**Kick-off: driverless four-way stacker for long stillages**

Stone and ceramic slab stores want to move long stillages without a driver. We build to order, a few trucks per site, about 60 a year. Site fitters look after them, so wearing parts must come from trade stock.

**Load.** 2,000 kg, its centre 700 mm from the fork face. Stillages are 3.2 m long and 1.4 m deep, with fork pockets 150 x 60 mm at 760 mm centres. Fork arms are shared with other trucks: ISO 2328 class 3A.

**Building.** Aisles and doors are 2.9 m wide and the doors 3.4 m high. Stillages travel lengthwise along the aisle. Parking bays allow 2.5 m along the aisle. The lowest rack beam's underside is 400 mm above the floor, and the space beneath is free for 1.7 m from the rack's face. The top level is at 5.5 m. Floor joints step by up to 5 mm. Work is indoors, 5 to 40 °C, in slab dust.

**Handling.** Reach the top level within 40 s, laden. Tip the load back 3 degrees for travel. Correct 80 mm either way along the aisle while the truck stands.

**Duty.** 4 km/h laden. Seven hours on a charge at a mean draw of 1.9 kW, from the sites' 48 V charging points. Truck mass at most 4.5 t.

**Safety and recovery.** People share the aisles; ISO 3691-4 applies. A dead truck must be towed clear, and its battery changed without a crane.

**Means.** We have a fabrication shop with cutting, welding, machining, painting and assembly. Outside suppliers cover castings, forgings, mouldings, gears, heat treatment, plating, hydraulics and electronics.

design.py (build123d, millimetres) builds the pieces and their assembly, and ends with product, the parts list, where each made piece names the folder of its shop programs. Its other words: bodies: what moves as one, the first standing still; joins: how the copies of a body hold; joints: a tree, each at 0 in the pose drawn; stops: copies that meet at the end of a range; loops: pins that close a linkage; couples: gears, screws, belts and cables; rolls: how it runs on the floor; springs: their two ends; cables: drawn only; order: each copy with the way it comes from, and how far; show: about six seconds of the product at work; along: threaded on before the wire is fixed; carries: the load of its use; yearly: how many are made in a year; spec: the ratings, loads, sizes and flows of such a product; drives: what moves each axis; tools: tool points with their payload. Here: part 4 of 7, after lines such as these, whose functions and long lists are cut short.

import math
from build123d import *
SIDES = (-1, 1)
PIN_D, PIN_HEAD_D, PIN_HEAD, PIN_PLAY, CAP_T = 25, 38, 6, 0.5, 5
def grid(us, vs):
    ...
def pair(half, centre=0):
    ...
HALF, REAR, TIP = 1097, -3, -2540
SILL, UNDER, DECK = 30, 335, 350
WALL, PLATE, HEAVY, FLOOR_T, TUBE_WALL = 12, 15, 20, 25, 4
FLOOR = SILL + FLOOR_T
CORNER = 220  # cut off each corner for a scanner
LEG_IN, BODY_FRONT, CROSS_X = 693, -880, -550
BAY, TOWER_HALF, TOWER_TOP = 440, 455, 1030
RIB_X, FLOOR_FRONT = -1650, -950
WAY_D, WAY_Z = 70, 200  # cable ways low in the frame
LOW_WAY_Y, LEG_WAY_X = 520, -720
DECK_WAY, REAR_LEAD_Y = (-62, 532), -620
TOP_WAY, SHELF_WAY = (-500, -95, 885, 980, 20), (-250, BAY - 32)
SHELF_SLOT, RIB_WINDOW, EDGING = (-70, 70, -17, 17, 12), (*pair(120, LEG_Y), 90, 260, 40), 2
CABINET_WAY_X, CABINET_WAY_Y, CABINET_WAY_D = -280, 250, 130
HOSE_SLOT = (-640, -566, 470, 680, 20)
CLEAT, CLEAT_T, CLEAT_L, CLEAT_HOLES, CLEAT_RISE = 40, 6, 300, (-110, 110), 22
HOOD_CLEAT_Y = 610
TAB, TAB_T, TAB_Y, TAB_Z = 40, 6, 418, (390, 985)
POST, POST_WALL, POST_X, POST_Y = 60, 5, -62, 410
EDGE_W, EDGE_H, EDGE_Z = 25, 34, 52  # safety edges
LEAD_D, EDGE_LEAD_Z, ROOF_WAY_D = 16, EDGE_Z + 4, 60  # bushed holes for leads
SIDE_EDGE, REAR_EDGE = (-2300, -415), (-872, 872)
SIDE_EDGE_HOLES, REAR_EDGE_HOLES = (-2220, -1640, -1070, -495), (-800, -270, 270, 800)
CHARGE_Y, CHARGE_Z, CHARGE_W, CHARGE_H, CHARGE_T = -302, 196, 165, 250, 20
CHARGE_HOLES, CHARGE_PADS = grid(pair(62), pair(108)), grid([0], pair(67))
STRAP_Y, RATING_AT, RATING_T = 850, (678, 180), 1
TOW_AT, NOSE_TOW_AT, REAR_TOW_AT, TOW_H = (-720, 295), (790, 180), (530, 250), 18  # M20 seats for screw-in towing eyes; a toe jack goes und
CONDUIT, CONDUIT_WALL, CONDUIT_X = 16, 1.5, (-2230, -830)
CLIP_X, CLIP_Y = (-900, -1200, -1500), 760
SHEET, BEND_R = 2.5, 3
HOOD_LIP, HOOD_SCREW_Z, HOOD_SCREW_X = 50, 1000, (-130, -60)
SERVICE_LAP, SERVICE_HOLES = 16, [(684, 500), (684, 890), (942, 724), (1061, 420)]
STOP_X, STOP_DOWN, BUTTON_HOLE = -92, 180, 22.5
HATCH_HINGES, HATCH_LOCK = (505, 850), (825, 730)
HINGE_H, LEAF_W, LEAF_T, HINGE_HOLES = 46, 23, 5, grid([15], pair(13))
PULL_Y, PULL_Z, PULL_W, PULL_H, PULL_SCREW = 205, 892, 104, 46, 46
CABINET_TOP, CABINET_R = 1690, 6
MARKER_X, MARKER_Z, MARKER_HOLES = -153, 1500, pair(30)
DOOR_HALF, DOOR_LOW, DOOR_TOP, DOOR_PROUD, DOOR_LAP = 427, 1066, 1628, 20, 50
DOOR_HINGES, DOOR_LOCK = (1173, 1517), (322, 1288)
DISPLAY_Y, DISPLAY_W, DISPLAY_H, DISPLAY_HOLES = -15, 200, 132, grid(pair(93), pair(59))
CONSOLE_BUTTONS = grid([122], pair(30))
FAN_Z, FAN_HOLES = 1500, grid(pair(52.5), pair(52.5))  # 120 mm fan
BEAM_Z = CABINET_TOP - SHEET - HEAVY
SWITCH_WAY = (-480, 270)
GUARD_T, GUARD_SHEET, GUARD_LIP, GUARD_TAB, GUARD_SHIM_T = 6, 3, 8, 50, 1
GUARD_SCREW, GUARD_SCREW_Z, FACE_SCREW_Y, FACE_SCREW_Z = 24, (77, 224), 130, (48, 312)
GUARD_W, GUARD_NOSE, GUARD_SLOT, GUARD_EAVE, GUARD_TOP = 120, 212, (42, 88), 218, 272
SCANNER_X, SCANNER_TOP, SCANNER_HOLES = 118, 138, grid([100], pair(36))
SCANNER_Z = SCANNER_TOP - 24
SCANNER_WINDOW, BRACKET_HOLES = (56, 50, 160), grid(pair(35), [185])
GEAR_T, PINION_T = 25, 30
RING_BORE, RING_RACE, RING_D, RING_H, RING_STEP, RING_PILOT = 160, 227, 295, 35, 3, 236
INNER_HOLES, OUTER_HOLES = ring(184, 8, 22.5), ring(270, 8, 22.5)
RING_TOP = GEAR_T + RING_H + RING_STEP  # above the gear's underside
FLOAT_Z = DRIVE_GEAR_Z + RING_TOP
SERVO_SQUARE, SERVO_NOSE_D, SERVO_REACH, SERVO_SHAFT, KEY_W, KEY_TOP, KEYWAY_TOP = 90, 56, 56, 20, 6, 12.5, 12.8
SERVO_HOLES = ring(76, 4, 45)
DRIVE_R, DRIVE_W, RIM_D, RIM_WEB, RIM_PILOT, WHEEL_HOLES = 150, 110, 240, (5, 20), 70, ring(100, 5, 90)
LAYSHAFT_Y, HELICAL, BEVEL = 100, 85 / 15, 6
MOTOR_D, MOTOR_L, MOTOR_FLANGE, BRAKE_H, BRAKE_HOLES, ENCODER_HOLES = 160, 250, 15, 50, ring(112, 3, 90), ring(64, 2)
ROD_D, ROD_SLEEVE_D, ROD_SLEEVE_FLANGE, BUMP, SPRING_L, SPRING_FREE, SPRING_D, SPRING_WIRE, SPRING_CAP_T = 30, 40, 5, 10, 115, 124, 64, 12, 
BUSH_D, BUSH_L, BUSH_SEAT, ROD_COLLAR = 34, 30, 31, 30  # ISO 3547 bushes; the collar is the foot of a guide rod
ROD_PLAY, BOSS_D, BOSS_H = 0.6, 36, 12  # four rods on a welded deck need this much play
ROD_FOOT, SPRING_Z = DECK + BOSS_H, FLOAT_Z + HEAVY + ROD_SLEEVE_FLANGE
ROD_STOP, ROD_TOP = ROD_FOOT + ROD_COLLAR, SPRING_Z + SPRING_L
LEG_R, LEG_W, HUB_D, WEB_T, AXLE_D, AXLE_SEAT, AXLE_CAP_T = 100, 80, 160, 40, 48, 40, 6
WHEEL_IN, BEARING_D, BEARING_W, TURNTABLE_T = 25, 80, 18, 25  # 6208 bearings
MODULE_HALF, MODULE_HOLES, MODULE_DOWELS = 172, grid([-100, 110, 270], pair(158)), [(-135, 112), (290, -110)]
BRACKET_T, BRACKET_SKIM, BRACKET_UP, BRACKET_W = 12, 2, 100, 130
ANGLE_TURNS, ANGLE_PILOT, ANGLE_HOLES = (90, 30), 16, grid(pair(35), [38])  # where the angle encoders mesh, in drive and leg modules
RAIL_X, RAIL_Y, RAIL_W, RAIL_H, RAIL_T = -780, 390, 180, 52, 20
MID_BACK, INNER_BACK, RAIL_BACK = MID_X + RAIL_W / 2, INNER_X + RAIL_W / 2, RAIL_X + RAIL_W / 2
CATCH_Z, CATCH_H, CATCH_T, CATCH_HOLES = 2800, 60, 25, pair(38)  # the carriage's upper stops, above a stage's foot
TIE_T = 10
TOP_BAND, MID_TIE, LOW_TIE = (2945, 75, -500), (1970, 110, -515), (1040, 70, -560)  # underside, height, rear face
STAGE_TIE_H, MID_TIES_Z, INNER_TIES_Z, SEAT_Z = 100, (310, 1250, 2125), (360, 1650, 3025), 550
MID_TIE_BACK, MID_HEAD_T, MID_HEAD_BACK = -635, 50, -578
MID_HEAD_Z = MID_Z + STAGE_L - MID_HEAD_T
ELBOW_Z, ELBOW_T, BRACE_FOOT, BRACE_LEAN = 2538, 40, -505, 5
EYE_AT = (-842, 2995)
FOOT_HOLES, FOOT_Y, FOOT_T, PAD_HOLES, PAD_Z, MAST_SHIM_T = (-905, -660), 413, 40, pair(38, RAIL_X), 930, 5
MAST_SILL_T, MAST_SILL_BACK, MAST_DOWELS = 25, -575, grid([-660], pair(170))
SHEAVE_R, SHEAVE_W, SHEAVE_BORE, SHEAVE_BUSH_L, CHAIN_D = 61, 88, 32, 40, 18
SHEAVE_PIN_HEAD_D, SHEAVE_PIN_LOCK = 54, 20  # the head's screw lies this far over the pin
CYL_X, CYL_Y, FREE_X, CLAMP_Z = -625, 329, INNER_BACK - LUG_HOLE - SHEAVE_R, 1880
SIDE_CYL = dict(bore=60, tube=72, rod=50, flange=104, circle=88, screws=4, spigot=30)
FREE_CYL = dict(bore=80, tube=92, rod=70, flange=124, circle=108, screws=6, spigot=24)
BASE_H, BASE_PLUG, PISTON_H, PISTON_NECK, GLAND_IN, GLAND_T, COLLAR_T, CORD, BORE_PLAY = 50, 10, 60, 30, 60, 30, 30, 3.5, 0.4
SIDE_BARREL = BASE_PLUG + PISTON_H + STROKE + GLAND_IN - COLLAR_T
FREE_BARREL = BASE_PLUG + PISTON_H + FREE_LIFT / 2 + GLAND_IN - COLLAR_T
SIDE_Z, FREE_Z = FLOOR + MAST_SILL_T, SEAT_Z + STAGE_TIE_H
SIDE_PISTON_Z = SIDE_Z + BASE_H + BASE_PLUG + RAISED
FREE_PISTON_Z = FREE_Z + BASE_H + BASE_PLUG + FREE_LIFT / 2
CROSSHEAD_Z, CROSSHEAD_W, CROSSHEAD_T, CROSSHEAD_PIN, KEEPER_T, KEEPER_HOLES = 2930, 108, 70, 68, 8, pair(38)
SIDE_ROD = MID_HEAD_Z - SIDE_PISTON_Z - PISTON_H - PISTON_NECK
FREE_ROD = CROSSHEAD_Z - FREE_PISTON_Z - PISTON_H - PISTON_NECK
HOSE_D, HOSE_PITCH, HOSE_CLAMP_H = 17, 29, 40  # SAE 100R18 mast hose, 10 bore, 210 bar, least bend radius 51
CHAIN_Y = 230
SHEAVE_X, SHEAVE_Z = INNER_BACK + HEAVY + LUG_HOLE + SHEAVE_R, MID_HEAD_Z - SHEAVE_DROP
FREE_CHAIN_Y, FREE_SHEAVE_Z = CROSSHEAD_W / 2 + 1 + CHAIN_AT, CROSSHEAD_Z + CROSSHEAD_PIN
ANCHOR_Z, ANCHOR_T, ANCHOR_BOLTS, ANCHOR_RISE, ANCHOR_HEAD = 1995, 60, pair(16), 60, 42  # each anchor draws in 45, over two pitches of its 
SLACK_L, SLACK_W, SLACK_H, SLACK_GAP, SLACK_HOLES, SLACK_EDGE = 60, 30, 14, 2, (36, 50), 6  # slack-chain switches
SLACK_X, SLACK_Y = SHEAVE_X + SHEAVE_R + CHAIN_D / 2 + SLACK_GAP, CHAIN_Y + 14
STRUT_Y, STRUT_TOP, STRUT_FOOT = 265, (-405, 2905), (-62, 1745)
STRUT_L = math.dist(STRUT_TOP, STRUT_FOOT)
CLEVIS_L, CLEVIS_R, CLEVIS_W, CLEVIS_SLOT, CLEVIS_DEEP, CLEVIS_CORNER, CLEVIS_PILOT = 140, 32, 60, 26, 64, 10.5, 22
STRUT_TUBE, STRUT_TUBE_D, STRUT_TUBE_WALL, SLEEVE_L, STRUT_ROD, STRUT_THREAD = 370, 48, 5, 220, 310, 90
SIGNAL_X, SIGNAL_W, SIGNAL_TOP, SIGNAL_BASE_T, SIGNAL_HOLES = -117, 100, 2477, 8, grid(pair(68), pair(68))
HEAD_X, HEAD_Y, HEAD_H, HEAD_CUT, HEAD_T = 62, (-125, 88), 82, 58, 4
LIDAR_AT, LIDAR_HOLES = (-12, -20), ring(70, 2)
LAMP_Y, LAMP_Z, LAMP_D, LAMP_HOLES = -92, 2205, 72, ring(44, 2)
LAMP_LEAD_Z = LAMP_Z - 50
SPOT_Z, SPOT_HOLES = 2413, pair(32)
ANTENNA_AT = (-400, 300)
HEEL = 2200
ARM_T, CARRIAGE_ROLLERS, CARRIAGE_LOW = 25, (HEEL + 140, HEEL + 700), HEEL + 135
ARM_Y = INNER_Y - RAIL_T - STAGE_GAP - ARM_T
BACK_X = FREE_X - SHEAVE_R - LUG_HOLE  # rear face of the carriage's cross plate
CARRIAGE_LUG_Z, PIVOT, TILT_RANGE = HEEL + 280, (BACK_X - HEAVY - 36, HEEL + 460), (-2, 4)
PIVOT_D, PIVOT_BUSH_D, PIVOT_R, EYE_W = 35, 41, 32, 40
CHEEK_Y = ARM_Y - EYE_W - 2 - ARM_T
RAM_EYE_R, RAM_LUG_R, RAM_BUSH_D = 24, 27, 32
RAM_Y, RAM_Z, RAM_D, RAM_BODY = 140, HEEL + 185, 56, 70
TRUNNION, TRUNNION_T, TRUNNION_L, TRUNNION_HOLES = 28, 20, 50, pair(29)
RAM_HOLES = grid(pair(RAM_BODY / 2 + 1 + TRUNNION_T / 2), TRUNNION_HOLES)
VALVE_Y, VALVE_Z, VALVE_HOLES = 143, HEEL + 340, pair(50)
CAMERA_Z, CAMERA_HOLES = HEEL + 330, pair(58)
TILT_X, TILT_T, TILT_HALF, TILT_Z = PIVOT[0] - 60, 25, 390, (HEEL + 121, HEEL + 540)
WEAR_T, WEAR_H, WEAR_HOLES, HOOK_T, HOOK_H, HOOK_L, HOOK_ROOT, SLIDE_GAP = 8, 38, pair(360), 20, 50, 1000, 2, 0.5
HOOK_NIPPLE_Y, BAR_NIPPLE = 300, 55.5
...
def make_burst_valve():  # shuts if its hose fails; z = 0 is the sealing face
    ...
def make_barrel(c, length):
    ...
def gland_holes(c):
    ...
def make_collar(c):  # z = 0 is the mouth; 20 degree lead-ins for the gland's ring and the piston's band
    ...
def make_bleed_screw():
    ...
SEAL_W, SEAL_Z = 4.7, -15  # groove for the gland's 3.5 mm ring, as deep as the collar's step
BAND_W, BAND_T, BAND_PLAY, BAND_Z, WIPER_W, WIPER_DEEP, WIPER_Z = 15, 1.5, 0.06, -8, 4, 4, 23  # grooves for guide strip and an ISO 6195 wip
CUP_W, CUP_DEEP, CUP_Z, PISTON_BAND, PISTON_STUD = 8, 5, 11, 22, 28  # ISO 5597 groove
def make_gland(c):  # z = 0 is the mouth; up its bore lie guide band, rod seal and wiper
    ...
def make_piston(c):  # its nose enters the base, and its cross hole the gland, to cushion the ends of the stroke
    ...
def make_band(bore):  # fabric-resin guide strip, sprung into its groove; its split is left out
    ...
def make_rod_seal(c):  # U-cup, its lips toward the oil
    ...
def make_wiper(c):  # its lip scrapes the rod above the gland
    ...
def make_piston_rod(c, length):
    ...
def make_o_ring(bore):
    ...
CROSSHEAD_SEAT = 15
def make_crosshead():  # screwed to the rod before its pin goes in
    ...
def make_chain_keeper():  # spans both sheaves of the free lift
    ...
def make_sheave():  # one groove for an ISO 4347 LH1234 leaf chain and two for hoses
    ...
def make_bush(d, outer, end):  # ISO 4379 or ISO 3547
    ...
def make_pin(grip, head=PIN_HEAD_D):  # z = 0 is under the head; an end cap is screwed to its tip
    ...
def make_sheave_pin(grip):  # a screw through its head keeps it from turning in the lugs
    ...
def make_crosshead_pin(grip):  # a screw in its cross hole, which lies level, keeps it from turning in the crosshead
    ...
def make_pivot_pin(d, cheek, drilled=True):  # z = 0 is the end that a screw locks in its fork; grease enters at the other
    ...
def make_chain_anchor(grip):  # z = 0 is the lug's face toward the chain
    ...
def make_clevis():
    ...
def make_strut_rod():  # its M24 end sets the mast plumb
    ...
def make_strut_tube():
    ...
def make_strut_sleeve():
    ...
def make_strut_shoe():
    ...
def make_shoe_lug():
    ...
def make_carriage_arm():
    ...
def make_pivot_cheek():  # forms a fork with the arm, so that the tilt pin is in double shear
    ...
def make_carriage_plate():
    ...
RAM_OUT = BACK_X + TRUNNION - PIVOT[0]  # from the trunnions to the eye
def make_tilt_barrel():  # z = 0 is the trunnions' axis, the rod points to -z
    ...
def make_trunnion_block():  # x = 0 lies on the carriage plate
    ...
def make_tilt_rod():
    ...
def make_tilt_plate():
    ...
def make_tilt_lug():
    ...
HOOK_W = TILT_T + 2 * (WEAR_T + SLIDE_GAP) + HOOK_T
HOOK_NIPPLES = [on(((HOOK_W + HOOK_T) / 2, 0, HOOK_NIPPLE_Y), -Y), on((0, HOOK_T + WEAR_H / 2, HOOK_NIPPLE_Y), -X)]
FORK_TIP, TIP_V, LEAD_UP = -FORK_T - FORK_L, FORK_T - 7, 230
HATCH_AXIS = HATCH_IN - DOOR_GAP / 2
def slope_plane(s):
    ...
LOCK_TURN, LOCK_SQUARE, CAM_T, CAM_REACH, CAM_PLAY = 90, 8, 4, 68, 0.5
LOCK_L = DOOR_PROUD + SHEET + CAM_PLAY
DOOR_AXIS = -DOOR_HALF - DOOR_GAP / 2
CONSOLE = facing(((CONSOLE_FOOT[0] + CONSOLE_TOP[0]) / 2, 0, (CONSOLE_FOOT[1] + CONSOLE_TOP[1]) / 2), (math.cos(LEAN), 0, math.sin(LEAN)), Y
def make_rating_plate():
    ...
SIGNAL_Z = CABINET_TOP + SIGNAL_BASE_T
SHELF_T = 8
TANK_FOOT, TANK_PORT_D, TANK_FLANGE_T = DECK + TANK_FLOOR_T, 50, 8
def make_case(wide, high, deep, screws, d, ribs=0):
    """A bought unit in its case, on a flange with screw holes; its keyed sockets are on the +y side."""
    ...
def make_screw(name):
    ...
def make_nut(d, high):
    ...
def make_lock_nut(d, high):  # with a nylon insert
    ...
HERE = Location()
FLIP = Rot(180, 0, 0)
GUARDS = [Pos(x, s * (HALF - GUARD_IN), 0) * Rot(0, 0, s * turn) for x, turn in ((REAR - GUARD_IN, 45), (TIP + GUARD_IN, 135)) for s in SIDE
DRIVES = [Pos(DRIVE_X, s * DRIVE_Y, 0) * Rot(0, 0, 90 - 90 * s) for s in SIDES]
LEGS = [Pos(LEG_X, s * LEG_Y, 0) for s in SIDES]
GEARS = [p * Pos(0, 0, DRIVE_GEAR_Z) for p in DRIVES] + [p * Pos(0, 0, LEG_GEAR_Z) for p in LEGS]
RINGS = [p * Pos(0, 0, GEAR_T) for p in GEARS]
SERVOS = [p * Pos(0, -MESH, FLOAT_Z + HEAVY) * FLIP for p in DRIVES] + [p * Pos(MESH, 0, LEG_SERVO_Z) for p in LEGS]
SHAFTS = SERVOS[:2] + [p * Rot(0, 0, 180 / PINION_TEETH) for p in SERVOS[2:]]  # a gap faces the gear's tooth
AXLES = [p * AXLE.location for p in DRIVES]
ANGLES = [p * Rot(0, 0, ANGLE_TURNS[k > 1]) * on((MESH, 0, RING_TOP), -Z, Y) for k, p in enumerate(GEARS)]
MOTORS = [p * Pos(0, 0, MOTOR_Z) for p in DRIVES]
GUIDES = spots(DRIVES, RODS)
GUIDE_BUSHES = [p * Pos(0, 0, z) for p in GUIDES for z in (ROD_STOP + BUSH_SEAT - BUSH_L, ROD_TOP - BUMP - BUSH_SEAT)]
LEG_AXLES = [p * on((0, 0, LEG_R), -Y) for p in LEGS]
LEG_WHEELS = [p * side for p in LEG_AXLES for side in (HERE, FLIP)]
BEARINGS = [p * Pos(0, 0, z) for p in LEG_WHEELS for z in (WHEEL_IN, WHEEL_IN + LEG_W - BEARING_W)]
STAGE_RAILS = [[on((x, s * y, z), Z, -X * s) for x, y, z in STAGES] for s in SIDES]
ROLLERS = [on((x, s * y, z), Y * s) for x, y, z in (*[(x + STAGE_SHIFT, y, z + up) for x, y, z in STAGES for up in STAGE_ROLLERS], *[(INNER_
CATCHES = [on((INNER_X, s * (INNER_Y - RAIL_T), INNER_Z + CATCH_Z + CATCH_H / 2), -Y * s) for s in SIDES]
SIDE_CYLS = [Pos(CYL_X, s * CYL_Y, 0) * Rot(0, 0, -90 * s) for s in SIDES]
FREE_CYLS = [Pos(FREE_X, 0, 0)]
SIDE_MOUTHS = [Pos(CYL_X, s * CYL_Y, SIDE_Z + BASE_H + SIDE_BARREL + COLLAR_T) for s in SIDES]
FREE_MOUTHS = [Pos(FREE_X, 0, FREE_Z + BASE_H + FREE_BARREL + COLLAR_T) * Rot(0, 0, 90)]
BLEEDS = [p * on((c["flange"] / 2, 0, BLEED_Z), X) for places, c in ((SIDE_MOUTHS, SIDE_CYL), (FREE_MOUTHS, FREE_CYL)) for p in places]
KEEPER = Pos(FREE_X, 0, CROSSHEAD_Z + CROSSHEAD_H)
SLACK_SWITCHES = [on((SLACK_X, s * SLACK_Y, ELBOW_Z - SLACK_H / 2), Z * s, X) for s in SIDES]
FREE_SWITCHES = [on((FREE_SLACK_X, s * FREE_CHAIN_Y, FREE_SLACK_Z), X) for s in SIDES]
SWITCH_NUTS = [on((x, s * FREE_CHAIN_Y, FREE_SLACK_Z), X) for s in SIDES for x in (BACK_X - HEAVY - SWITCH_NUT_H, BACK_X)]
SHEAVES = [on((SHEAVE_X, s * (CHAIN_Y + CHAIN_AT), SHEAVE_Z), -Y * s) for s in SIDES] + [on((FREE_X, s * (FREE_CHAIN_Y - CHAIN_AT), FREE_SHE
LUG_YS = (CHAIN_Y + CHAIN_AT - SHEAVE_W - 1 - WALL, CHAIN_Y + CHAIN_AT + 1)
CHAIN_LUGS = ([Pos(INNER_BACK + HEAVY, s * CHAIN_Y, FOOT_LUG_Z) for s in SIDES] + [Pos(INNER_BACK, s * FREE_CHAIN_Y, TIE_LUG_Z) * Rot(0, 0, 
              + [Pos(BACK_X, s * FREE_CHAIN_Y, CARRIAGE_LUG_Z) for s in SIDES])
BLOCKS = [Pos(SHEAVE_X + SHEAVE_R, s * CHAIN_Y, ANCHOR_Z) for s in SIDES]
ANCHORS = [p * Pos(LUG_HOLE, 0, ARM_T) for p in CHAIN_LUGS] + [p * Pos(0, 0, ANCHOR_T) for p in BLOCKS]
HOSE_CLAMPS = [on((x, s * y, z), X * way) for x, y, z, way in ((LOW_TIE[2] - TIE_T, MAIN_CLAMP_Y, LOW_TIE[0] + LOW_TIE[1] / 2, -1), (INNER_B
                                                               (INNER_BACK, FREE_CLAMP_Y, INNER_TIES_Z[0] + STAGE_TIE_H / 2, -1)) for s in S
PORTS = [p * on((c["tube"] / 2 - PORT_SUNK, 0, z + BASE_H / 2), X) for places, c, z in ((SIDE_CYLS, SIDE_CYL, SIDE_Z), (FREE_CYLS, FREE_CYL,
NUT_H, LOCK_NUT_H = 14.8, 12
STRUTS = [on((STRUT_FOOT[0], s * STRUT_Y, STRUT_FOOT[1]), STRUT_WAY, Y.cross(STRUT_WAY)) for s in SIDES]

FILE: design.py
STRUT_HEADS = [p * Pos(0, 0, STRUT_L) * FLIP for p in STRUTS]
GRIPS = {"Strut pin": CLEVIS_W, "Sheave pin": SHEAVE_W + 2 * WALL + 2, "Crosshead pin": CROSSHEAD_W + 2 * SHEAVE_W + 3}
PINS = {"Strut pin": [on((x, s * (STRUT_Y + CLEVIS_W / 2), z), -Y * s) for x, z in (STRUT_FOOT, STRUT_TOP) for s in SIDES],
        "Sheave pin": [on((SHEAVE_X, s * LUG_YS[0], SHEAVE_Z), Y * s, Z) for s in SIDES],
        "Crosshead pin": [on((FREE_X, -GRIPS["Crosshead pin"] / 2, FREE_SHEAVE_Z), Y)]}
CAPS = [p * Pos(0, 0, SERVO_REACH + PINION_T) for p in SHAFTS] + [p * Pos(0, 0, GRIPS[name] + PIN_PLAY) for name in PINS for p in PINS[name]]
RAMS = [on((BACK_X + TRUNNION, s * RAM_Y, RAM_Z), X) for s in SIDES]
TRUNNIONS = [Pos(BACK_X, 0, RAM_Z) * lengthwise(s, y - TRUNNION_T / 2, TRUNNION_T) for s in SIDES for y in pair(RAM_BODY / 2 + 1 + TRUNNION_T / 2, RAM_Y)]
RAM_LUG_YS = (RAM_Y - EYE_W / 2 - 1 - PLATE, RAM_Y + EYE_W / 2 + 1)
TILT_LUGS = [lengthwise(s, ARM_Y - 1 - EYE_W, EYE_W) for s in SIDES]
TILT_PINS = [on((PIVOT[0], s * CHEEK_Y, PIVOT[1]), Y * s) for s in SIDES]
RAM_PINS = [on((PIVOT[0], s * RAM_LUG_YS[0], RAM_Z), Y * s) for s in SIDES]
VALVES = [on((BACK_X, s * VALVE_Y, VALVE_Z), X) for s in SIDES]
CAMERA = on((BACK_X - HEAVY, 0, CAMERA_Z), -X, -Y)
WEAR_CAPS = [on((TILT_X + TILT_T / 2, 0, z + s * WEAR_T), Y * s) for s, z in zip(SIDES, TILT_Z)]
HOOK_BACK = BAR_X + BAR_T + HOOK_W
HOOKS = [on((HOOK_BACK, 0, TILT_Z[0] - WEAR_T - 1 - HOOK_T), Y, -X), on((HOOK_BACK, 0, TILT_Z[1] + WEAR_T + HOOK_T), -Y, -X)]
BARS = [Pos(BAR_X, 0, HEEL + BAR_LOW) * FLIP, Pos(BAR_X, 0, HEEL + BAR_LOW + BAR_SPAN)]
NIPPLES = ([p * nipple for p in HOOKS for nipple in HOOK_NIPPLES] + [p * on((0, 0, -BAR_NIPPLE), -X) for p in BARS]
           + [p * Pos(0, 0, EYE_W + 2 + 2 * cheek) for places, cheek in ((TILT_PINS, ARM_T), (RAM_PINS, PLATE)) for p in places])
SHIFTER = on((TILT_X, 0, SHIFT_Z), -X, Y)
FLOAT_COLLARS = [on((SHIFT_X, BAR_HALF + STILE_T / 2, SHIFT_Z), Y * s) for s in SIDES]
TILT_SENSOR, SHIFT_SENSOR = on((TILT_X + TILT_T, *TILT_SENSOR_AT), X), on((TILT_X, 0, SHIFT_SENSOR_Z), -X, -Y)
BAR_TOP = HEEL + BAR_LOW + BAR_H
MAGNET, JUNCTION, *LOAD_SENSORS = [on((SHIFT_X, y, BAR_TOP), Z, Y) for y in (0, JUNCTION_Y, *pair(LOAD_SENSOR_Y))]
FORKS = [on((BAR_X, s * FORK_Y, HEEL), -Y) for s in SIDES]
TIP_SENSORS = [p * on((FORK_TIP, TIP_V, FORK_W / 2 - TIP_IN), -X) for p in FORKS]
HINGES = [on((0, s * HATCH_AXIS, z), X, Y * s) for s in SIDES for z in HATCH_HINGES] + [on((DOOR_PROUD, DOOR_AXIS, z), X) for z in DOOR_HINGES]
NUT_PLATES = [p * Pos(s * HINGE_HOLES[0][0], 0, -SHEET - DOOR_PROUD * (s < 0 and k > 3)) for s in SIDES[::-1] for k, p in enumerate(HINGES)]  # door leaves, then fixed ones
LOCKS = [on((0, s * HATCH_LOCK[0], HATCH_LOCK[1]), X, Y * s) for s in SIDES] + [on((DOOR_PROUD, *DOOR_LOCK), X)]
CORES = [p * Rot(0, 0, LOCK_TURN * (k == 1)) for k, p in enumerate(LOCKS)]  # the right hatch's lock opens clockwise, so that both hatch cams swing down, clear of the slope
STOPS = [slope_plane(s).location * Pos(STOP_X, s * STOP_DOWN, 0) for s in SIDES]
BUTTONS = spots([CONSOLE.location], CONSOLE_BUTTONS)
DISPLAY = CONSOLE.location * Pos(DISPLAY_Y, 0, 0)
PULLS = [on((REAR + SHEET, y, PULL_Z), X) for y in pair(PULL_Y)]
MARKERS = [on((MARKER_X, s * TOWER_HALF, MARKER_Z), Y * s) for s in SIDES]
FAN = on((CROSS_X + SHEET, 0, FAN_Z), X)
CHARGER = on((REAR, CHARGE_Y, CHARGE_Z), X)
SIDE_EDGES, BACK_EDGE = [on((0, s * HALF, EDGE_Z), Y * s) for s in SIDES], on((REAR, 0, EDGE_Z), X)
STRAP = Pos(REAR - WALL / 2, STRAP_Y, SILL)
TOW_BOSSES = [on((TOW_AT[0], s * (HALF - WALL), TOW_AT[1]), -Y * s) for s in SIDES] + [on((TIP + WALL, s * NOSE_TOW_AT[0], NOSE_TOW_AT[1]), X) for s in SIDES] + [on((REAR - WALL, s * REAR_TOW_AT[0], REAR_TOW_AT[1]), -X) for s in SIDES]
COVER_NUTS = [on((BODY_FRONT + SHEET, s * u, v), X) for s in SIDES for u, v in SERVICE_HOLES]
BATTERY_GUIDES = [on((sum(GUIDE_X) / 2, s * GUIDE_Y, DECK + GUIDE_H), -Z, X * s) for s in SIDES]
HEAD = Pos(SIGNAL_X, 0, SIGNAL_TOP + HEAD_T)
LIDAR = Pos(SIGNAL_X + LIDAR_AT[0], LIDAR_AT[1], SIGNAL_TOP + HEAD_H)
LAMP, SPOT, ANTENNA = Pos(SIGNAL_X, LAMP_Y, LAMP_Z), on((SIGNAL_X, SIGNAL_W / 2, SPOT_Z), Y), Pos(*ANTENNA_AT, CABINET_TOP)
TANK, PUMP = Pos(TANK_X, 0, 0) * Rot(0, 0, 180), Pos(PUMP_AT[0], -PUMP_AT[1], DECK)
FILTERS = spots([TANK], TANK_PORTS, TANK_TOP + TANK_FLANGE_T)
TANK_BOSSES = [TANK * on((TANK_L / 2 - TANK_T, u, v), -X) for u, v in (TANK_DRAIN, TANK_SIGHT)]
DRAW_WIRE = Pos(ENCODER_X, 0, FLOOR)
LEAD_BUSHES = [*[on((LEG_WAY_X, s * (HALF - WALL), EDGE_LEAD_Z), -Y * s) for s in SIDES], on((REAR - WALL, REAR_LEAD_Y, EDGE_LEAD_Z), -X), on((SIGNAL_X, -SIGNAL_W / 2, LAMP_LEAD_Z), -Y),
               *[Pos(SWITCH_WAY[0], s * SWITCH_WAY[1], CABINET_TOP) for s in SIDES]]
BUSHES = {"Cross plate-1": [on((CROSS_X, y, WAY_Z), -X) for y in (-LOW_WAY_Y, 0, LOW_WAY_Y)],
          **{f"Inner wall-{k}": [on((LEG_WAY_X, s * LEG_IN, WAY_Z), -Y * s)] for k, s in enumerate(SIDES, 1)},
          **{f"Top plate-{k}": [Pos(DECK_WAY[0], s * DECK_WAY[1], DECK)] for k, s in enumerate(SIDES, 1)}}


def on_tower(s, x, z):
    return on((x, s * TOWER_HALF, z), Y * s, -X * s)


def on_panel(y, z):
    return on((PANEL_X, y, z), X)

TRACTIONS = [on_tower(s, TRACTION_X, CONTROLLER_Z) for s in SIDES]
SERVO_DRIVES = [on_tower(s, x, CONTROLLER_Z) for s in SIDES for x in SERVO_DRIVE_X]
CHEEK_UNITS = [on_tower(s, *CHEEK_UNIT_AT) for s in SIDES]
VALVE_BLOCK = on_tower(-1, *BLOCK_AT)
CONTACTOR, FUSE = [on_tower(1, BLOCK_AT[0] + u, BLOCK_AT[1]) for u, _ in BLOCK_HOLES[::2]]
SWITCH_HOLES = [(0, v) for _, v in BLOCK_HOLES[:2]]
BUSES = [on((CROSS_X + HEAVY, s * BUS_Y, BUS_Z), X) for s in SIDES]
BOARD = on_panel(*BOARD_AT) * Pos(0, 0, STANDOFF - PANEL_T)


def raised(places, z):
    return [p * Pos(0, 0, z) for p in places]


ONE = [(0, 0)]
SCREWS = {  # name: the standard part, and where its copies sit
    "Guard screw": ("ISO7380 M8x20", [on((x, s * HALF, z), Y * s) for x in (REAR - CORNER - GUARD_SCREW, TIP + CORNER + GUARD_SCREW) for s in SIDES for z in GUARD_SCREW_Z]),
    "Face screw": ("ISO7380 M6x16", spots([p * GUARD_BACK.location for p in GUARDS], grid(pair(FACE_SCREW_Y), FACE_SCREW_Z), GUARD_T)),
    "Bracket screw": ("ISO7380 M6x10", spots([p * GUARD_BACK.location for p in GUARDS], BRACKET_HOLES, -GUARD_SHEET, True)),
    "Scanner screw": ("ISO4762 M5x10", spots(GUARDS, SCANNER_HOLES, SCANNER_TOP + GUARD_SHEET)),
    "Edge screw": ("ISO4762 M6x16", spots(SIDE_EDGES, grid(SIDE_EDGE_HOLES, [0]), 6) + spots([BACK_EDGE], grid(REAR_EDGE_HOLES, [0]), 6)),
    "Charger screw": ("ISO4762 M6x20", spots([CHARGER], CHARGE_HOLES, 10)),
    "Strap screw": ("ISO7380 M6x12", spots([STRAP], ONE, -2, True)),
    "Motor screw": ("ISO4762 M10x90", spots(MOTORS, INNER_HOLES, MOTOR_FLANGE)),
    "Turntable screw": ("ISO4762 M10x80", spots(RINGS[2:], INNER_HOLES, RING_H)),
    "Ring screw": ("ISO4762 M10x40", spots(GEARS, OUTER_HOLES, RING_TOP + HEAVY)),
    "Drive servo screw": ("ISO4762 M6x30", spots(SERVOS[:2], SERVO_HOLES, HEAVY)),
    "Leg servo screw": ("ISO4762 M6x20", spots(SERVOS[2:], SERVO_HOLES, BRACKET_T - BRACKET_SKIM)),
    "Angle screw": ("ISO4762 M5x16", spots(ANGLES, ANGLE_HOLES, 5)),
    "Cap screw": ("ISO7380 M8x16", raised(CAPS, CAP_T)),
    "Wheel bolt": ("ISO4017 M12x35", spots(AXLES, WHEEL_HOLES, RIM_WEB[0], True)),
    "Brake screw": ("ISO4762 M6x60", spots(MOTORS, BRAKE_HOLES, MOTOR_L + BRAKE_H)),
    "Encoder screw": ("ISO4762 M4x10", spots(MOTORS, ENCODER_HOLES, MOTOR_L + BRAKE_H + 3)),
    "Spring screw": ("ISO4762 M12x30", raised(GUIDES, ROD_TOP + SPRING_CAP_T)),
    "Axle screw": ("ISO4017 M12x25", raised(LEG_WHEELS, WHEEL_IN + LEG_W + AXLE_CAP_T)),
    "Module screw": ("ISO4762 M12x35", spots(GEARS[2:], MODULE_HOLES, RING_TOP, True)),
    "Foot screw": ("ISO4762 M16x60", spots([HERE], grid(FOOT_HOLES, pair(FOOT_Y)), FLOOR + FOOT_T)),
    "Pad screw": ("ISO4762 M16x45", [on_tower(s, x, PAD_Z) for s in SIDES for x in PAD_HOLES]),
    "Side gland screw": ("ISO4762 M8x45", spots(SIDE_MOUTHS, gland_holes(SIDE_CYL), GLAND_T)),
    "Free gland screw": ("ISO4762 M8x45", spots(FREE_MOUTHS, gland_holes(FREE_CYL), GLAND_T)),
    "Rod screw": ("ISO4017 M16x75", raised(SIDE_CYLS, MID_HEAD_Z + MID_HEAD_T)),
    "Crosshead screw": ("ISO4762 M16x40", raised(FREE_CYLS, CROSSHEAD_Z + CROSSHEAD_SEAT)),
    "Keeper screw": ("ISO4762 M8x20", spots([KEEPER], grid([0], KEEPER_HOLES), KEEPER_T)),
    "Carriage stop screw": ("ISO4762 M12x40", spots(CATCHES, grid(CATCH_HOLES, [0]), CATCH_T)),
    "Main switch screw": ("ISO4762 M5x50", [Pos(SLACK_X + u, s * SLACK_Y, ELBOW_Z + ELBOW_T) for s in SIDES for u in SLACK_HOLES]),
    "Clamp screw": ("ISO4762 M8x50", raised(HOSE_CLAMPS, HOSE_CLAMP_H)),
    "Anchor bolt": ("ISO4017 M12x40", [on((MID_TIE[2], s * CHAIN_Y, ANCHOR_Z + ANCHOR_T / 2 + v), X) for s in SIDES for v in ANCHOR_BOLTS]),
    "Shoe screw": ("ISO4762 M12x35", spots([HERE], roof_holes()[0], CABINET_TOP + WALL)),
    "Ram screw": ("ISO4762 M10x65", spots(RAMS, RAM_HOLES, TRUNNION_L - TRUNNION)),
    "Pin screw": ("ISO4762 M6x25", [Pos(PIVOT[0], s * y, z) for y, z in ((CHEEK_Y + ARM_T / 2, PIVOT[1] + PIVOT_R), (RAM_LUG_YS[0] + PLATE / 2, RAM_Z + RAM_LUG_R)) for s in SIDES]),
    "Sheave pin screw": ("ISO4762 M6x16", spots(PINS["Sheave pin"], [(SHEAVE_PIN_LOCK, 0)], -PIN_HEAD, True)),
    "Crosshead pin screw": ("ISO4762 M6x30", [on((FREE_X + CROSSHEAD_T / 2, 0, FREE_SHEAVE_Z), X)]),
    "Carriage unit screw": ("ISO4762 M6x16", spots(VALVES, grid([0], VALVE_HOLES), 5) + spots([CAMERA], grid(CAMERA_HOLES, [0]), 5)),
    "Wear screw": ("ISO10642 M6x16", spots([p * Plane.XZ.location for p in WEAR_CAPS], grid([0], WEAR_HOLES))),
    "Shift screw": ("ISO4762 M10x30", spots([SHIFTER], SHIFT_HOLES, 12)),
    "Shift rod screw": ("ISO4762 M12x65", raised(FLOAT_COLLARS[1:], STILE_T / 2 + FLOAT_PLAY + FLOAT_T)),
    "Plate unit screw": ("ISO4762 M5x12", spots([TILT_SENSOR], TILT_SENSOR_HOLES, 5) + spots([SHIFT_SENSOR], SHIFT_SENSOR_HOLES, 5)),
    "Bar unit screw": ("ISO4762 M5x12", spots([MAGNET, JUNCTION, *LOAD_SENSORS], BAR_UNIT_HOLES, 5)),
    "Fork screw": ("ISO4762 M10x45", spots([HERE], grid([BAR_X + LIP_T / 2], pair(FORK_Y)), HEEL + BAR_LOW + BAR_SPAN + 30)),
    "Backrest bolt": ("ISO4017 M12x25", [on((REST_X, s * (REST_HALF + REST_T), z), Y * s) for s in SIDES for z in REST_BOLTS_Z]),
    "Hood screw": ("ISO4762 M6x25", [on((x, s * BAY, HOOD_SCREW_Z), -Y * s) for s in SIDES for x in HOOD_SCREW_X]),
    "Cleat screw": ("ISO7380 M6x10", [on((x, y + u, z + CLEAT_RISE), -X) for x, y, z in ((BODY_FRONT, -HOOD_CLEAT_Y, DECK), (BODY_FRONT, HOOD_CLEAT_Y, DECK), (CROSS_X, 0, TOWER_TOP)) for u in CLEAT_HOLES]),
    "Cover screw": ("ISO7380 M6x12", spots(COVER_NUTS, ONE, -2 * SHEET, True)),
    "Panel screw": ("ISO7380 M6x10", [on((REAR + SHEET, y, z), X) for y, z in grid(pair(TAB_Y), TAB_Z)]),
    "Pull screw": ("ISO7380 M3x6", spots(PULLS, grid(pair(PULL_SCREW), [0]), -SHEET, True)),
    "Hinge screw": ("ISO10642 M5x16", spots(HINGES, HINGE_HOLES, LEAF_T) + spots(HINGES[:4], [(-u, v) for u, v in HINGE_HOLES], LEAF_T)),
    "Hinge block screw": ("ISO10642 M5x35", spots(HINGES[4:], [(-u, v) for u, v in HINGE_HOLES], LEAF_T)),
    "Cam screw": ("ISO7380 M6x10", spots(LOCKS, ONE, -LOCK_L - CAM_T, True)),
    "Display screw": ("ISO7380 M4x8", spots([DISPLAY], DISPLAY_HOLES, -SHEET, True)),
    "Shell screw": ("ISO7380 M4x12", spots(MARKERS, grid([0], MARKER_HOLES), -SHEET, True) + spots([FAN], FAN_HOLES, -SHEET, True)),
    "Signal screw": ("ISO4762 M8x25", spots([HERE], roof_holes()[1], SIGNAL_Z)),
    "Lamp screw": ("ISO4762 M6x20", spots([LAMP], LAMP_HOLES, -SHELF_T, True)),
    "Sensor screw": ("ISO7380 M4x8", spots([LIDAR], LIDAR_HOLES, 4) + spots([SPOT], grid([0], SPOT_HOLES), 4)),
    "Tank screw": ("ISO4762 M8x16", spots([TANK], TANK_HOLES, TANK_FOOT)),
    "Filter screw": ("ISO4762 M6x12", spots(FILTERS, PORT_HOLES, 6)),
    "Pump screw": ("ISO4762 M10x30", spots([PUMP], PUMP_FOOT, 15) + spots([PUMP], PUMP_HOLES, PUMP_MOTOR_H + 12)),
    "Valve block screw": ("ISO4762 M8x70", spots([VALVE_BLOCK], BLOCK_HOLES, BLOCK_T)),
    "Switchgear screw": ("ISO4762 M8x16", spots([CONTACTOR, FUSE], SWITCH_HOLES, 5)),
    "Controller screw": ("ISO4762 M6x16", [p for k in (0, 1) for p in spots([TRACTIONS[k]], TRACTION_HOLES, 5) + spots(SERVO_DRIVES[2 * k:2 * k + 2], SERVO_DRIVE_HOLES, 5) + spots([CHEEK_UNITS[k]], CHEEK_UNIT_HOLES, 5)]),
    "Bus screw": ("ISO4762 M6x16", spots(BUSES, grid(BUS_HOLES, [0]), 5)),
    "Draw-wire screw": ("ISO4762 M6x16", spots([DRAW_WIRE], DRAW_HOLES, 5)),
    "Battery screw": ("ISO4017 M12x30", spots([HERE], BATTERY_HOLES, BATTERY_Z + RUNNER_T)),
    "Battery stop screw": ("ISO4762 M8x10", [Pos(sum(GUIDE_X) / 2 + GUIDE_HOLES[1][0], s * (GUIDE_Y - GUIDE_HOLES[1][1]), DECK + GUIDE_H) for s in SIDES]),
    "Panel foot screw": ("ISO4762 M8x16", spots([HERE], PANEL_FOOT, TOWER_TOP + PANEL_T)),
    "Computer screw": ("ISO4762 M5x10", spots([on_panel(*COMPUTER_AT)], COMPUTER_HOLES, 5) + spots([on_panel(*ROUTER_AT)], ROUTER_HOLES, 5)),
    "Rail screw": ("ISO7380 M5x6", spots([on_panel(0, DIN_Z)], grid(DIN_HOLES, [0]), 1)),
    "Board screw": ("ISO4762 M3x8", spots([BOARD], BOARD_HOLES, BOARD_T)),
}


def copies(piece, places):
    return [place * piece for place in places]


def screws(name):
    return copies(make_screw(SCREWS[name][0]), SCREWS[name][1])


if __name__ == "__main__":
    assembly = Compound(children=[
        across(1, CROSS_X, HEAVY) * make_cross_plate(),  # Cross plate-1
        Pos(0, 0, SILL) * make_mast_floor(),  # Mast floor-1
        Pos(0, 0, SILL) * make_rear_floor(),  # Rear floor-1
        *copies(make_bulkhead(), [lengthwise(s, BAY, PLATE) for s in SIDES]),  # Bulkhead
        *copies(make_mast_cheek(), [lengthwise(s, BAY, PLATE) for s in SIDES]),  # Mast cheek
        *copies(make_inner_wall(), [lengthwise(s, LEG_IN, WALL) for s in SIDES]),  # Inner wall
        *copies(make_side_wall(), [lengthwise(s, HALF - WALL, WALL) for s in SIDES]),  # Side wall
        *copies(make_front_plate(), [across(s, BODY_FRONT, WALL) for s in SIDES]),  # Front plate
        *copies(make_nose_plate(), [across(s, TIP, WALL) for s in SIDES]),  # Nose plate
        *copies(make_leg_rib(), [across(s, RIB_X, WALL) for s in SIDES]),  # Leg rib
        *copies(make_leg_sole(), [level(s, SILL, WALL) for s in SIDES]),  # Leg sole
        across(1, REAR - WALL, WALL) * make_rear_wall(),  # Rear wall-1
        *copies(make_boss(WALL, TOW_H), TOW_BOSSES),  # Tow boss
        *copies(make_tow_plug(), spots(TOW_BOSSES, ONE, -WALL, True)),  # Tow plug
        *copies(make_conduit(), [on((0, s * (HALF - WALL - CONDUIT / 2), SCANNER_Z), X) for s in SIDES]),  # Conduit
        *copies(make_conduit_bush(), [on((x, s * (HALF - WALL - CONDUIT / 2), SCANNER_Z), X * way) for s in SIDES for x, way in zip(CONDUIT_X, SIDES)]),  # Conduit bush
        *copies(make_cable_clip(), [Pos(x, s * CLIP_Y, SILL + WALL) for s in SIDES for x in CLIP_X]),  # Cable clip
        *copies(make_dowel(12, 45), spots([HERE], MAST_DOWELS, FLOOR - 20)),  # Mast dowel
        Pos(0, 0, UNDER) * make_battery_shelf(),  # Battery shelf-1
        *copies(make_top_plate(), [level(s, UNDER, PLATE) for s in SIDES]),  # Top plate
        *copies(make_module_pad(), raised(LEGS, UNDER - HEAVY)),  # Module pad
        Pos(0, 0, TOWER_TOP - PLATE) * make_tower_top(),  # Tower top-1
        *copies(make_cabinet_post(), [Pos(POST_X, s * POST_Y, TOWER_TOP) for s in SIDES]),  # Cabinet post
        Pos(0, 0, BEAM_Z) * make_roof_beam(),  # Roof beam-1
        *copies(make_cleat(), [*[on((BODY_FRONT + SHEET, s * HOOD_CLEAT_Y, DECK), -Y) for s in SIDES], on((CROSS_X + SHEET, 0, TOWER_TOP), -Y)]),  # Cleat
        *copies(make_panel_tab(), [Pos(0, 0, z) * across(s, REAR - TAB_T, TAB_T) for s in SIDES for z in TAB_Z] + [on((x - TAB_Y, s * (TOWER_HALF + SHEET), HOOD_SCREW_Z), Y * s) for s in SIDES for x in HOOD_SCREW_X]),  # Panel tab
        *copies(make_cable_bush(WAY_D, WALL), [p for places in BUSHES.values() for p in places]),  # Cable bush
        *copies(make_cable_bush(CABINET_WAY_D, WALL), [Pos(CABINET_WAY_X, y, TOWER_TOP) for y in (-CABINET_WAY_Y, 0, CABINET_WAY_Y)]),  # Large cable bush
        *copies(make_cable_bush(LEAD_D, TUBE_WALL), LEAD_BUSHES),  # Small cable bush
        on((SIGNAL_X, 0, BEAM_Z), -Z) * make_cable_bush(ROOF_WAY_D, WALL),  # Roof cable bush-1
        *copies(make_edging(TOP_WAY, PLATE), [lengthwise(s, BAY, PLATE) for s in SIDES]),  # Bulkhead edging
        *copies(make_edging(HOSE_SLOT, PLATE), [lengthwise(s, BAY, PLATE) for s in SIDES]),  # Cheek edging
        *copies(make_edging(RIB_WINDOW, WALL), [across(s, RIB_X, WALL) for s in SIDES]),  # Rib edging
        *copies(make_edging(SHELF_SLOT, PLATE), [Pos(SHELF_WAY[0], s * SHELF_WAY[1], UNDER) for s in SIDES]),  # Shelf edging
        *copies(make_guard_frame(), GUARDS),  # Guard frame
        *copies(make_guard_shim(), [p * on((-GUARD_T - GUARD_SHIM_T, 0, z), X) for p in GUARDS for z in FACE_SCREW_Z]),  # Guard shim
        *copies(make_guard_panel(), GUARDS),  # Guard panel
        *copies(make_guard_wall(), GUARDS),  # Guard wall
        *copies(make_guard_roof(), GUARDS),  # Guard roof
        *copies(make_guard_lip(), raised(GUARDS, GUARD_SLOT[0] - GUARD_LIP)),  # Guard lip
        *copies(make_scanner_bracket(), GUARDS),  # Scanner bracket
        *copies(make_scanner(), GUARDS),  # Scanner
        *copies(make_scanner_optic(), GUARDS),  # Scanner optic
        *copies(make_safety_edge(SIDE_EDGE, SIDE_EDGE_HOLES), SIDE_EDGES),  # Side safety edge
        BACK_EDGE * make_safety_edge(REAR_EDGE, REAR_EDGE_HOLES),  # Rear safety edge-1
        CHARGER * make_charging_plate(),  # Charging plate-1
        *copies(make_charging_pad(), spots([CHARGER], CHARGE_PADS)),  # Charging pad
        *copies(make_nut(10, 8.4), spots([CHARGER], CHARGE_PADS, 0, True)),  # Charging nut
        STRAP * make_static_strap(),  # Static strap-1
        on((REAR, *RATING_AT), X) * make_rating_plate(),  # Rating plate-1
        *copies(make_steering_gear(), GEARS),  # Steering gear
        *copies(make_slewing_inner(), RINGS),  # Slewing inner ring
        *copies(make_slewing_outer(), RINGS),  # Slewing outer ring
        *copies(make_upright_servo(), SERVOS[:2]),  # Drive steering servo
        *copies(make_angle_servo(), SERVOS[2:]),  # Leg steering servo
        *copies(make_servo_shaft(), SHAFTS[:2]),  # Drive servo shaft
        *copies(make_servo_shaft(), SHAFTS[2:]),  # Leg servo shaft
        *copies(make_steering_pinion(), raised(SHAFTS, SERVO_REACH)),  # Steering pinion
        *copies(make_angle_encoder(), ANGLES),  # Angle encoder
        *copies(make_angle_pinion(), ANGLES),  # Angle pinion
        *copies(make_end_cap(), CAPS),  # End cap
        *copies(make_gearbox_case(), DRIVES),  # Gearbox case
        *copies(make_gearbox_pinion(), DRIVES),  # Gearbox pinion
        *copies(make_gearbox_layshaft(), spots(DRIVES, [(0, LAYSHAFT_Y)])),  # Gearbox layshaft
        *copies(make_gearbox_axle(), AXLES),  # Gearbox axle
        *copies(make_drive_rim(), AXLES),  # Drive rim
        *copies(make_tyre(DRIVE_R, DRIVE_W, RIM_D), AXLES),  # Drive tyre
        *copies(make_traction_stator(), MOTORS),  # Traction stator
        *copies(make_traction_rotor(), MOTORS),  # Traction rotor
        *copies(make_brake(), raised(MOTORS, MOTOR_L)),  # Brake
        *copies(make_brake_disc(), raised(MOTORS, MOTOR_L)),  # Brake disc
        *copies(make_wheel_encoder(), raised(MOTORS, MOTOR_L + BRAKE_H)),  # Traction encoder
        *copies(make_float_plate(), raised(DRIVES, FLOAT_Z)),  # Float plate
        *copies(make_boss(PLATE, BOSS_H), raised(GUIDES, DECK)),  # Rod boss
        *copies(make_guide_rod(), raised(GUIDES, ROD_FOOT)),  # Guide rod
        *copies(make_guide_sleeve(), raised(GUIDES, FLOAT_Z)),  # Guide sleeve
        *copies(make_bush(ROD_D, BUSH_D, BUSH_L), GUIDE_BUSHES),  # Guide bush
        *copies(make_wheel_spring(), raised(GUIDES, SPRING_Z)),  # Wheel spring
        *copies(make_spring_cap(), raised(GUIDES, ROD_TOP)),  # Spring cap
        *copies(make_module_plate(), raised(GEARS[2:], RING_TOP)),  # Module plate
        *copies(make_servo_bracket(), SERVOS[2:]),  # Servo bracket
        *copies(make_dowel(12, 35), spots(GEARS[2:], MODULE_DOWELS, RING_TOP)),  # Module dowel
        *copies(make_turntable(), GEARS[2:]),  # Turntable
        *copies(make_wheel_web(), LEG_AXLES),  # Wheel web
        *copies(make_leg_axle(), LEG_AXLES),  # Leg axle
        *copies(make_leg_hub(), raised(LEG_WHEELS, WHEEL_IN + LEG_W / 2)),  # Leg hub
        *copies(make_tyre(LEG_R, LEG_W, HUB_D), raised(LEG_WHEELS, WHEEL_IN + LEG_W / 2)),  # Leg tyre
        *copies(make_bearing_inner(), BEARINGS),  # Bearing inner ring
        *copies(make_bearing_outer(), BEARINGS),  # Bearing outer ring
        *copies(make_bearing_spacer(), raised(LEG_WHEELS, WHEEL_IN + BEARING_W)),  # Bearing spacer
        *copies(make_axle_cap(), raised(LEG_WHEELS, WHEEL_IN + LEG_W)),  # Axle cap
        *copies(make_outer_rail(), [on((RAIL_X, s * RAIL_Y, FLOOR), Z, -X * s) for s in SIDES]),  # Outer rail
        Pos(0, 0, FLOOR) * make_mast_sill(),  # Mast sill-1
        Pos(0, 0, TOP_BAND[0]) * make_top_band(),  # Top band-1
        Pos(0, 0, MID_TIE[0]) * make_middle_tie(),  # Middle tie-1
        Pos(0, 0, LOW_TIE[0]) * make_low_tie(),  # Low tie-1
        on((0, 0, TOP_BAND[0] - HEAVY), Z, Y) * make_top_shelf(),  # Top shelf-1

        *copies(make_strut_lug(), [lengthwise(s, STRUT_Y - ARM_T / 2, ARM_T) for s in SIDES]),  # Strut lug
        *copies(make_mast_elbow(), [level(s, ELBOW_Z, ELBOW_T) for s in SIDES]),  # Mast elbow
        *copies(make_mast_brace(), [Pos(BRACE_FOOT, 0, ELBOW_Z + ELBOW_T) * lengthwise(s, STRUT_Y - ARM_T / 2, ARM_T) for s in SIDES]),  # Mast brace
        *copies(make_mast_foot(), [level(s, FLOOR, FOOT_T) for s in SIDES]),  # Mast foot
        *copies(make_mast_pad(), [lengthwise(s, RAIL_Y, MAST_PAD_T) for s in SIDES]),  # Mast pad
        *copies(make_mast_shim(), [lengthwise(s, BAY - MAST_SHIM_T, MAST_SHIM_T) for s in SIDES]),  # Mast shim
        *copies(make_clamp_plate(), [lengthwise(s, RAIL_Y - TIE_T, TIE_T) for s in SIDES]),  # Clamp plate
        *copies(make_clamp_saddle(), [on((CYL_X, s * (RAIL_Y - TIE_T), CLAMP_Z), -Y * s) for s in SIDES]),  # Clamp saddle
        *copies(make_u_bolt(U_BOLT_R, U_BOLT_L), [on((CYL_X, s * CYL_Y, CLAMP_Z), Y * s) for s in SIDES]),  # U-bolt
        *copies(make_lock_nut(8, 6.8), [on((x, s * RAIL_Y, CLAMP_Z), Y * s) for s in SIDES for x in pair(U_BOLT_R, CYL_X)] + [on((INNER_BACK + HEAVY, y, FREE_CLAMP_Z), X) for y in pair(FREE_BOLT_R)]),  # U-bolt nut
        *copies(make_eye_bolt(), [on((EYE_AT[0], s * RAIL_Y, EYE_AT[1]), Y * s, Z) for s in SIDES]),  # Lifting eye
        *copies(make_anchor_block(), BLOCKS),  # Anchor block
        *copies(make_left_stage_rail(), STAGE_RAILS[0]),  # Left stage rail
        *copies(make_right_stage_rail(), STAGE_RAILS[1]),  # Right stage rail
        *copies(make_carriage_stop(), CATCHES),  # Carriage stop
        *copies(make_slack_switch(), SLACK_SWITCHES),  # Slack chain switch
        *copies(make_free_switch(), FREE_SWITCHES),  # Free chain switch
        *copies(make_switch_nut(), SWITCH_NUTS),  # Switch nut
        *copies(make_stage_tie(), [Pos(0, 0, z) for z in MID_TIES_Z]),  # Stage tie
        on((0, 0, MID_HEAD_Z), Z, Y) * make_stage_head(),  # Stage head-1
        *copies(make_sheave_lug(), [Pos(SHEAVE_X, 0, SHEAVE_Z) * lengthwise(s, y, WALL) for s in SIDES for y in LUG_YS]),  # Sheave lug
        *copies(make_inner_tie(), [Pos(INNER_BACK, 0, z) for z in INNER_TIES_Z]),  # Inner tie
        *copies(make_chain_lug(), CHAIN_LUGS),  # Chain lug
        on((INNER_BACK, 0, SEAT_Z), Z, Y) * make_cylinder_seat(),  # Cylinder seat-1
        *copies(make_hose_clamp(), HOSE_CLAMPS),  # Hose clamp
        Pos(FREE_X, 0, FREE_CLAMP_Z) * make_cylinder_saddle(),  # Cylinder saddle-1
        on((FREE_X, 0, FREE_CLAMP_Z), X) * make_u_bolt(FREE_BOLT_R, FREE_BOLT_L),  # Large U-bolt-1
        *copies(make_roller_stub(), ROLLERS),  # Roller stub
        *copies(make_roller_inner(), ROLLERS),  # Roller inner ring
        *copies(make_roller_outer(), ROLLERS),  # Roller outer ring
        *copies(make_pad_shim(), ROLLERS),  # Pad shim
        *copies(make_thrust_pad(), ROLLERS),  # Thrust pad
        *copies(make_cylinder_base(SIDE_CYL), raised(SIDE_CYLS, SIDE_Z)),  # Side cylinder base
        *copies(make_barrel(SIDE_CYL, SIDE_BARREL), raised(SIDE_CYLS, SIDE_Z + BASE_H)),  # Side barrel
        *copies(make_collar(SIDE_CYL), SIDE_MOUTHS),  # Side collar
        *copies(make_gland(SIDE_CYL), SIDE_MOUTHS),  # Side gland
        *copies(make_o_ring(SIDE_CYL["bore"]), raised(SIDE_MOUTHS, SEAL_Z)),  # Side gland ring
        *copies(make_band(SIDE_CYL["rod"] + BAND_PLAY), raised(SIDE_MOUTHS, BAND_Z)),  # Side rod band
        *copies(make_rod_seal(SIDE_CYL), raised(SIDE_MOUTHS, CUP_Z)),  # Side rod seal
        *copies(make_wiper(SIDE_CYL), raised(SIDE_MOUTHS, WIPER_Z)),  # Side wiper
        *copies(make_piston(SIDE_CYL), raised(SIDE_CYLS, SIDE_PISTON_Z)),  # Side piston
        *copies(make_band(SIDE_CYL["bore"] - 2 * BAND_T), raised(SIDE_CYLS, SIDE_PISTON_Z + PISTON_BAND)),  # Side piston band
        *copies(make_piston_rod(SIDE_CYL, SIDE_ROD), raised(SIDE_CYLS, SIDE_PISTON_Z + PISTON_H + PISTON_NECK)),  # Side piston rod
        *copies(make_cylinder_base(FREE_CYL), raised(FREE_CYLS, FREE_Z)),  # Free cylinder base
        *copies(make_barrel(FREE_CYL, FREE_BARREL), raised(FREE_CYLS, FREE_Z + BASE_H)),  # Free barrel
        *copies(make_collar(FREE_CYL), FREE_MOUTHS),  # Free collar
        *copies(make_gland(FREE_CYL), FREE_MOUTHS),  # Free gland
        *copies(make_o_ring(FREE_CYL["bore"]), raised(FREE_MOUTHS, SEAL_Z)),  # Free gland ring
        *copies(make_band(FREE_CYL["rod"] + BAND_PLAY), raised(FREE_MOUTHS, BAND_Z)),  # Free rod band
        *copies(make_rod_seal(FREE_CYL), raised(FREE_MOUTHS, CUP_Z)),  # Free rod seal
        *copies(make_wiper(FREE_CYL), raised(FREE_MOUTHS, WIPER_Z)),  # Free wiper
        *copies(make_piston(FREE_CYL), raised(FREE_CYLS, FREE_PISTON_Z)),  # Free piston
        *copies(make_band(FREE_CYL["bore"] - 2 * BAND_T), raised(FREE_CYLS, FREE_PISTON_Z + PISTON_BAND)),  # Free piston band
        *copies(make_piston_rod(FREE_CYL, FREE_ROD), raised(FREE_CYLS, FREE_PISTON_Z + PISTON_H + PISTON_NECK)),  # Free piston rod
        *copies(make_bleed_screw(), BLEEDS),  # Bleed screw
        *copies(make_burst_valve(), PORTS),  # Burst valve
        Pos(FREE_X, 0, CROSSHEAD_Z) * make_crosshead(),  # Crosshead-1
        KEEPER * make_chain_keeper(),  # Chain keeper-1
        *copies(make_sheave(), SHEAVES),  # Sheave
        *copies(make_bush(PIN_D, SHEAVE_BORE, SHEAVE_BUSH_L), [p * Pos(0, 0, z) for p in SHEAVES for z in (0, SHEAVE_W - SHEAVE_BUSH_L)]),  # Sheave bush
        *copies(make_pin(GRIPS["Strut pin"] + PIN_PLAY), PINS["Strut pin"]),  # Strut pin
        *copies(make_sheave_pin(GRIPS["Sheave pin"] + PIN_PLAY), PINS["Sheave pin"]),  # Sheave pin
        *copies(make_crosshead_pin(GRIPS["Crosshead pin"] + PIN_PLAY), PINS["Crosshead pin"]),  # Crosshead pin
        *copies(make_pivot_pin(PIVOT_D, ARM_T), TILT_PINS),  # Tilt pin
        *copies(make_pivot_pin(PIN_D, PLATE), RAM_PINS),  # Ram pin
        *copies(make_chain_anchor(ARM_T), ANCHORS[:6]),  # Chain anchor
        *copies(make_chain_anchor(ANCHOR_T), ANCHORS[6:]),  # Long chain anchor
        *copies(make_nut(16, NUT_H), raised(ANCHORS, 0)),  # Anchor lock nut
        *copies(make_nut(16, NUT_H), raised(ANCHORS[:6], -ARM_T - NUT_H) + raised(ANCHORS[6:], -ANCHOR_T - NUT_H)),  # Anchor nut
        *copies(make_clevis(), STRUTS + STRUT_HEADS),  # Clevis
        *copies(make_strut_tube(), raised(STRUTS, CLEVIS_L)),  # Strut tube
        *copies(make_strut_sleeve(), raised(STRUTS, CLEVIS_L + STRUT_TUBE)),  # Strut sleeve
        *copies(make_nut(24, LOCK_NUT_H), raised(STRUTS, CLEVIS_L + STRUT_TUBE + SLEEVE_L)),  # Strut nut
        *copies(make_strut_rod(), raised(STRUT_HEADS, CLEVIS_L)),  # Strut rod
        *copies(make_strut_shoe(), [Pos(0, s * STRUT_Y, CABINET_TOP) for s in SIDES]),  # Strut shoe
        *copies(make_shoe_lug(), [lengthwise(s, STRUT_Y - ARM_T / 2, ARM_T) for s in SIDES]),  # Shoe lug
        *copies(make_carriage_arm(), [lengthwise(s, ARM_Y, ARM_T) for s in SIDES]),  # Carriage arm
        *copies(make_pivot_cheek(), [lengthwise(s, CHEEK_Y, ARM_T) for s in SIDES]),  # Pivot cheek
        across(1, BACK_X - HEAVY, HEAVY) * make_carriage_plate(),  # Carriage plate-1
        *copies(make_tilt_barrel(), RAMS),  # Tilt barrel
        *copies(make_tilt_rod(), RAMS),  # Tilt rod
        *copies(make_bush(PIN_D, RAM_BUSH_D, EYE_W), [p * on((-EYE_W / 2, 0, -RAM_OUT), X) for p in RAMS]),  # Eye bush
        *copies(make_trunnion_block(), TRUNNIONS),  # Trunnion block
        *copies(make_bush(PIN_D, RAM_BUSH_D, TRUNNION_T), spots(TRUNNIONS, [(TRUNNION, 0)])),  # Trunnion bush
        VALVES[0] * make_case(100, 70, 50, grid([0], VALVE_HOLES), 6),  # Selector valve-1
        VALVES[1] * make_case(100, 70, 50, grid([0], VALVE_HOLES), 6),  # Carriage IO module-1
        CAMERA * make_case(96, 40, 48, grid(CAMERA_HOLES, [0]), 6),  # Load camera-1
        across(1, TILT_X, TILT_T) * make_tilt_plate(),  # Tilt plate-1
        *copies(make_tilt_lug(), TILT_LUGS),  # Tilt lug
        *copies(make_bush(PIVOT_D, PIVOT_BUSH_D, EYE_W), spots(TILT_LUGS, [PIVOT])),  # Pivot bush
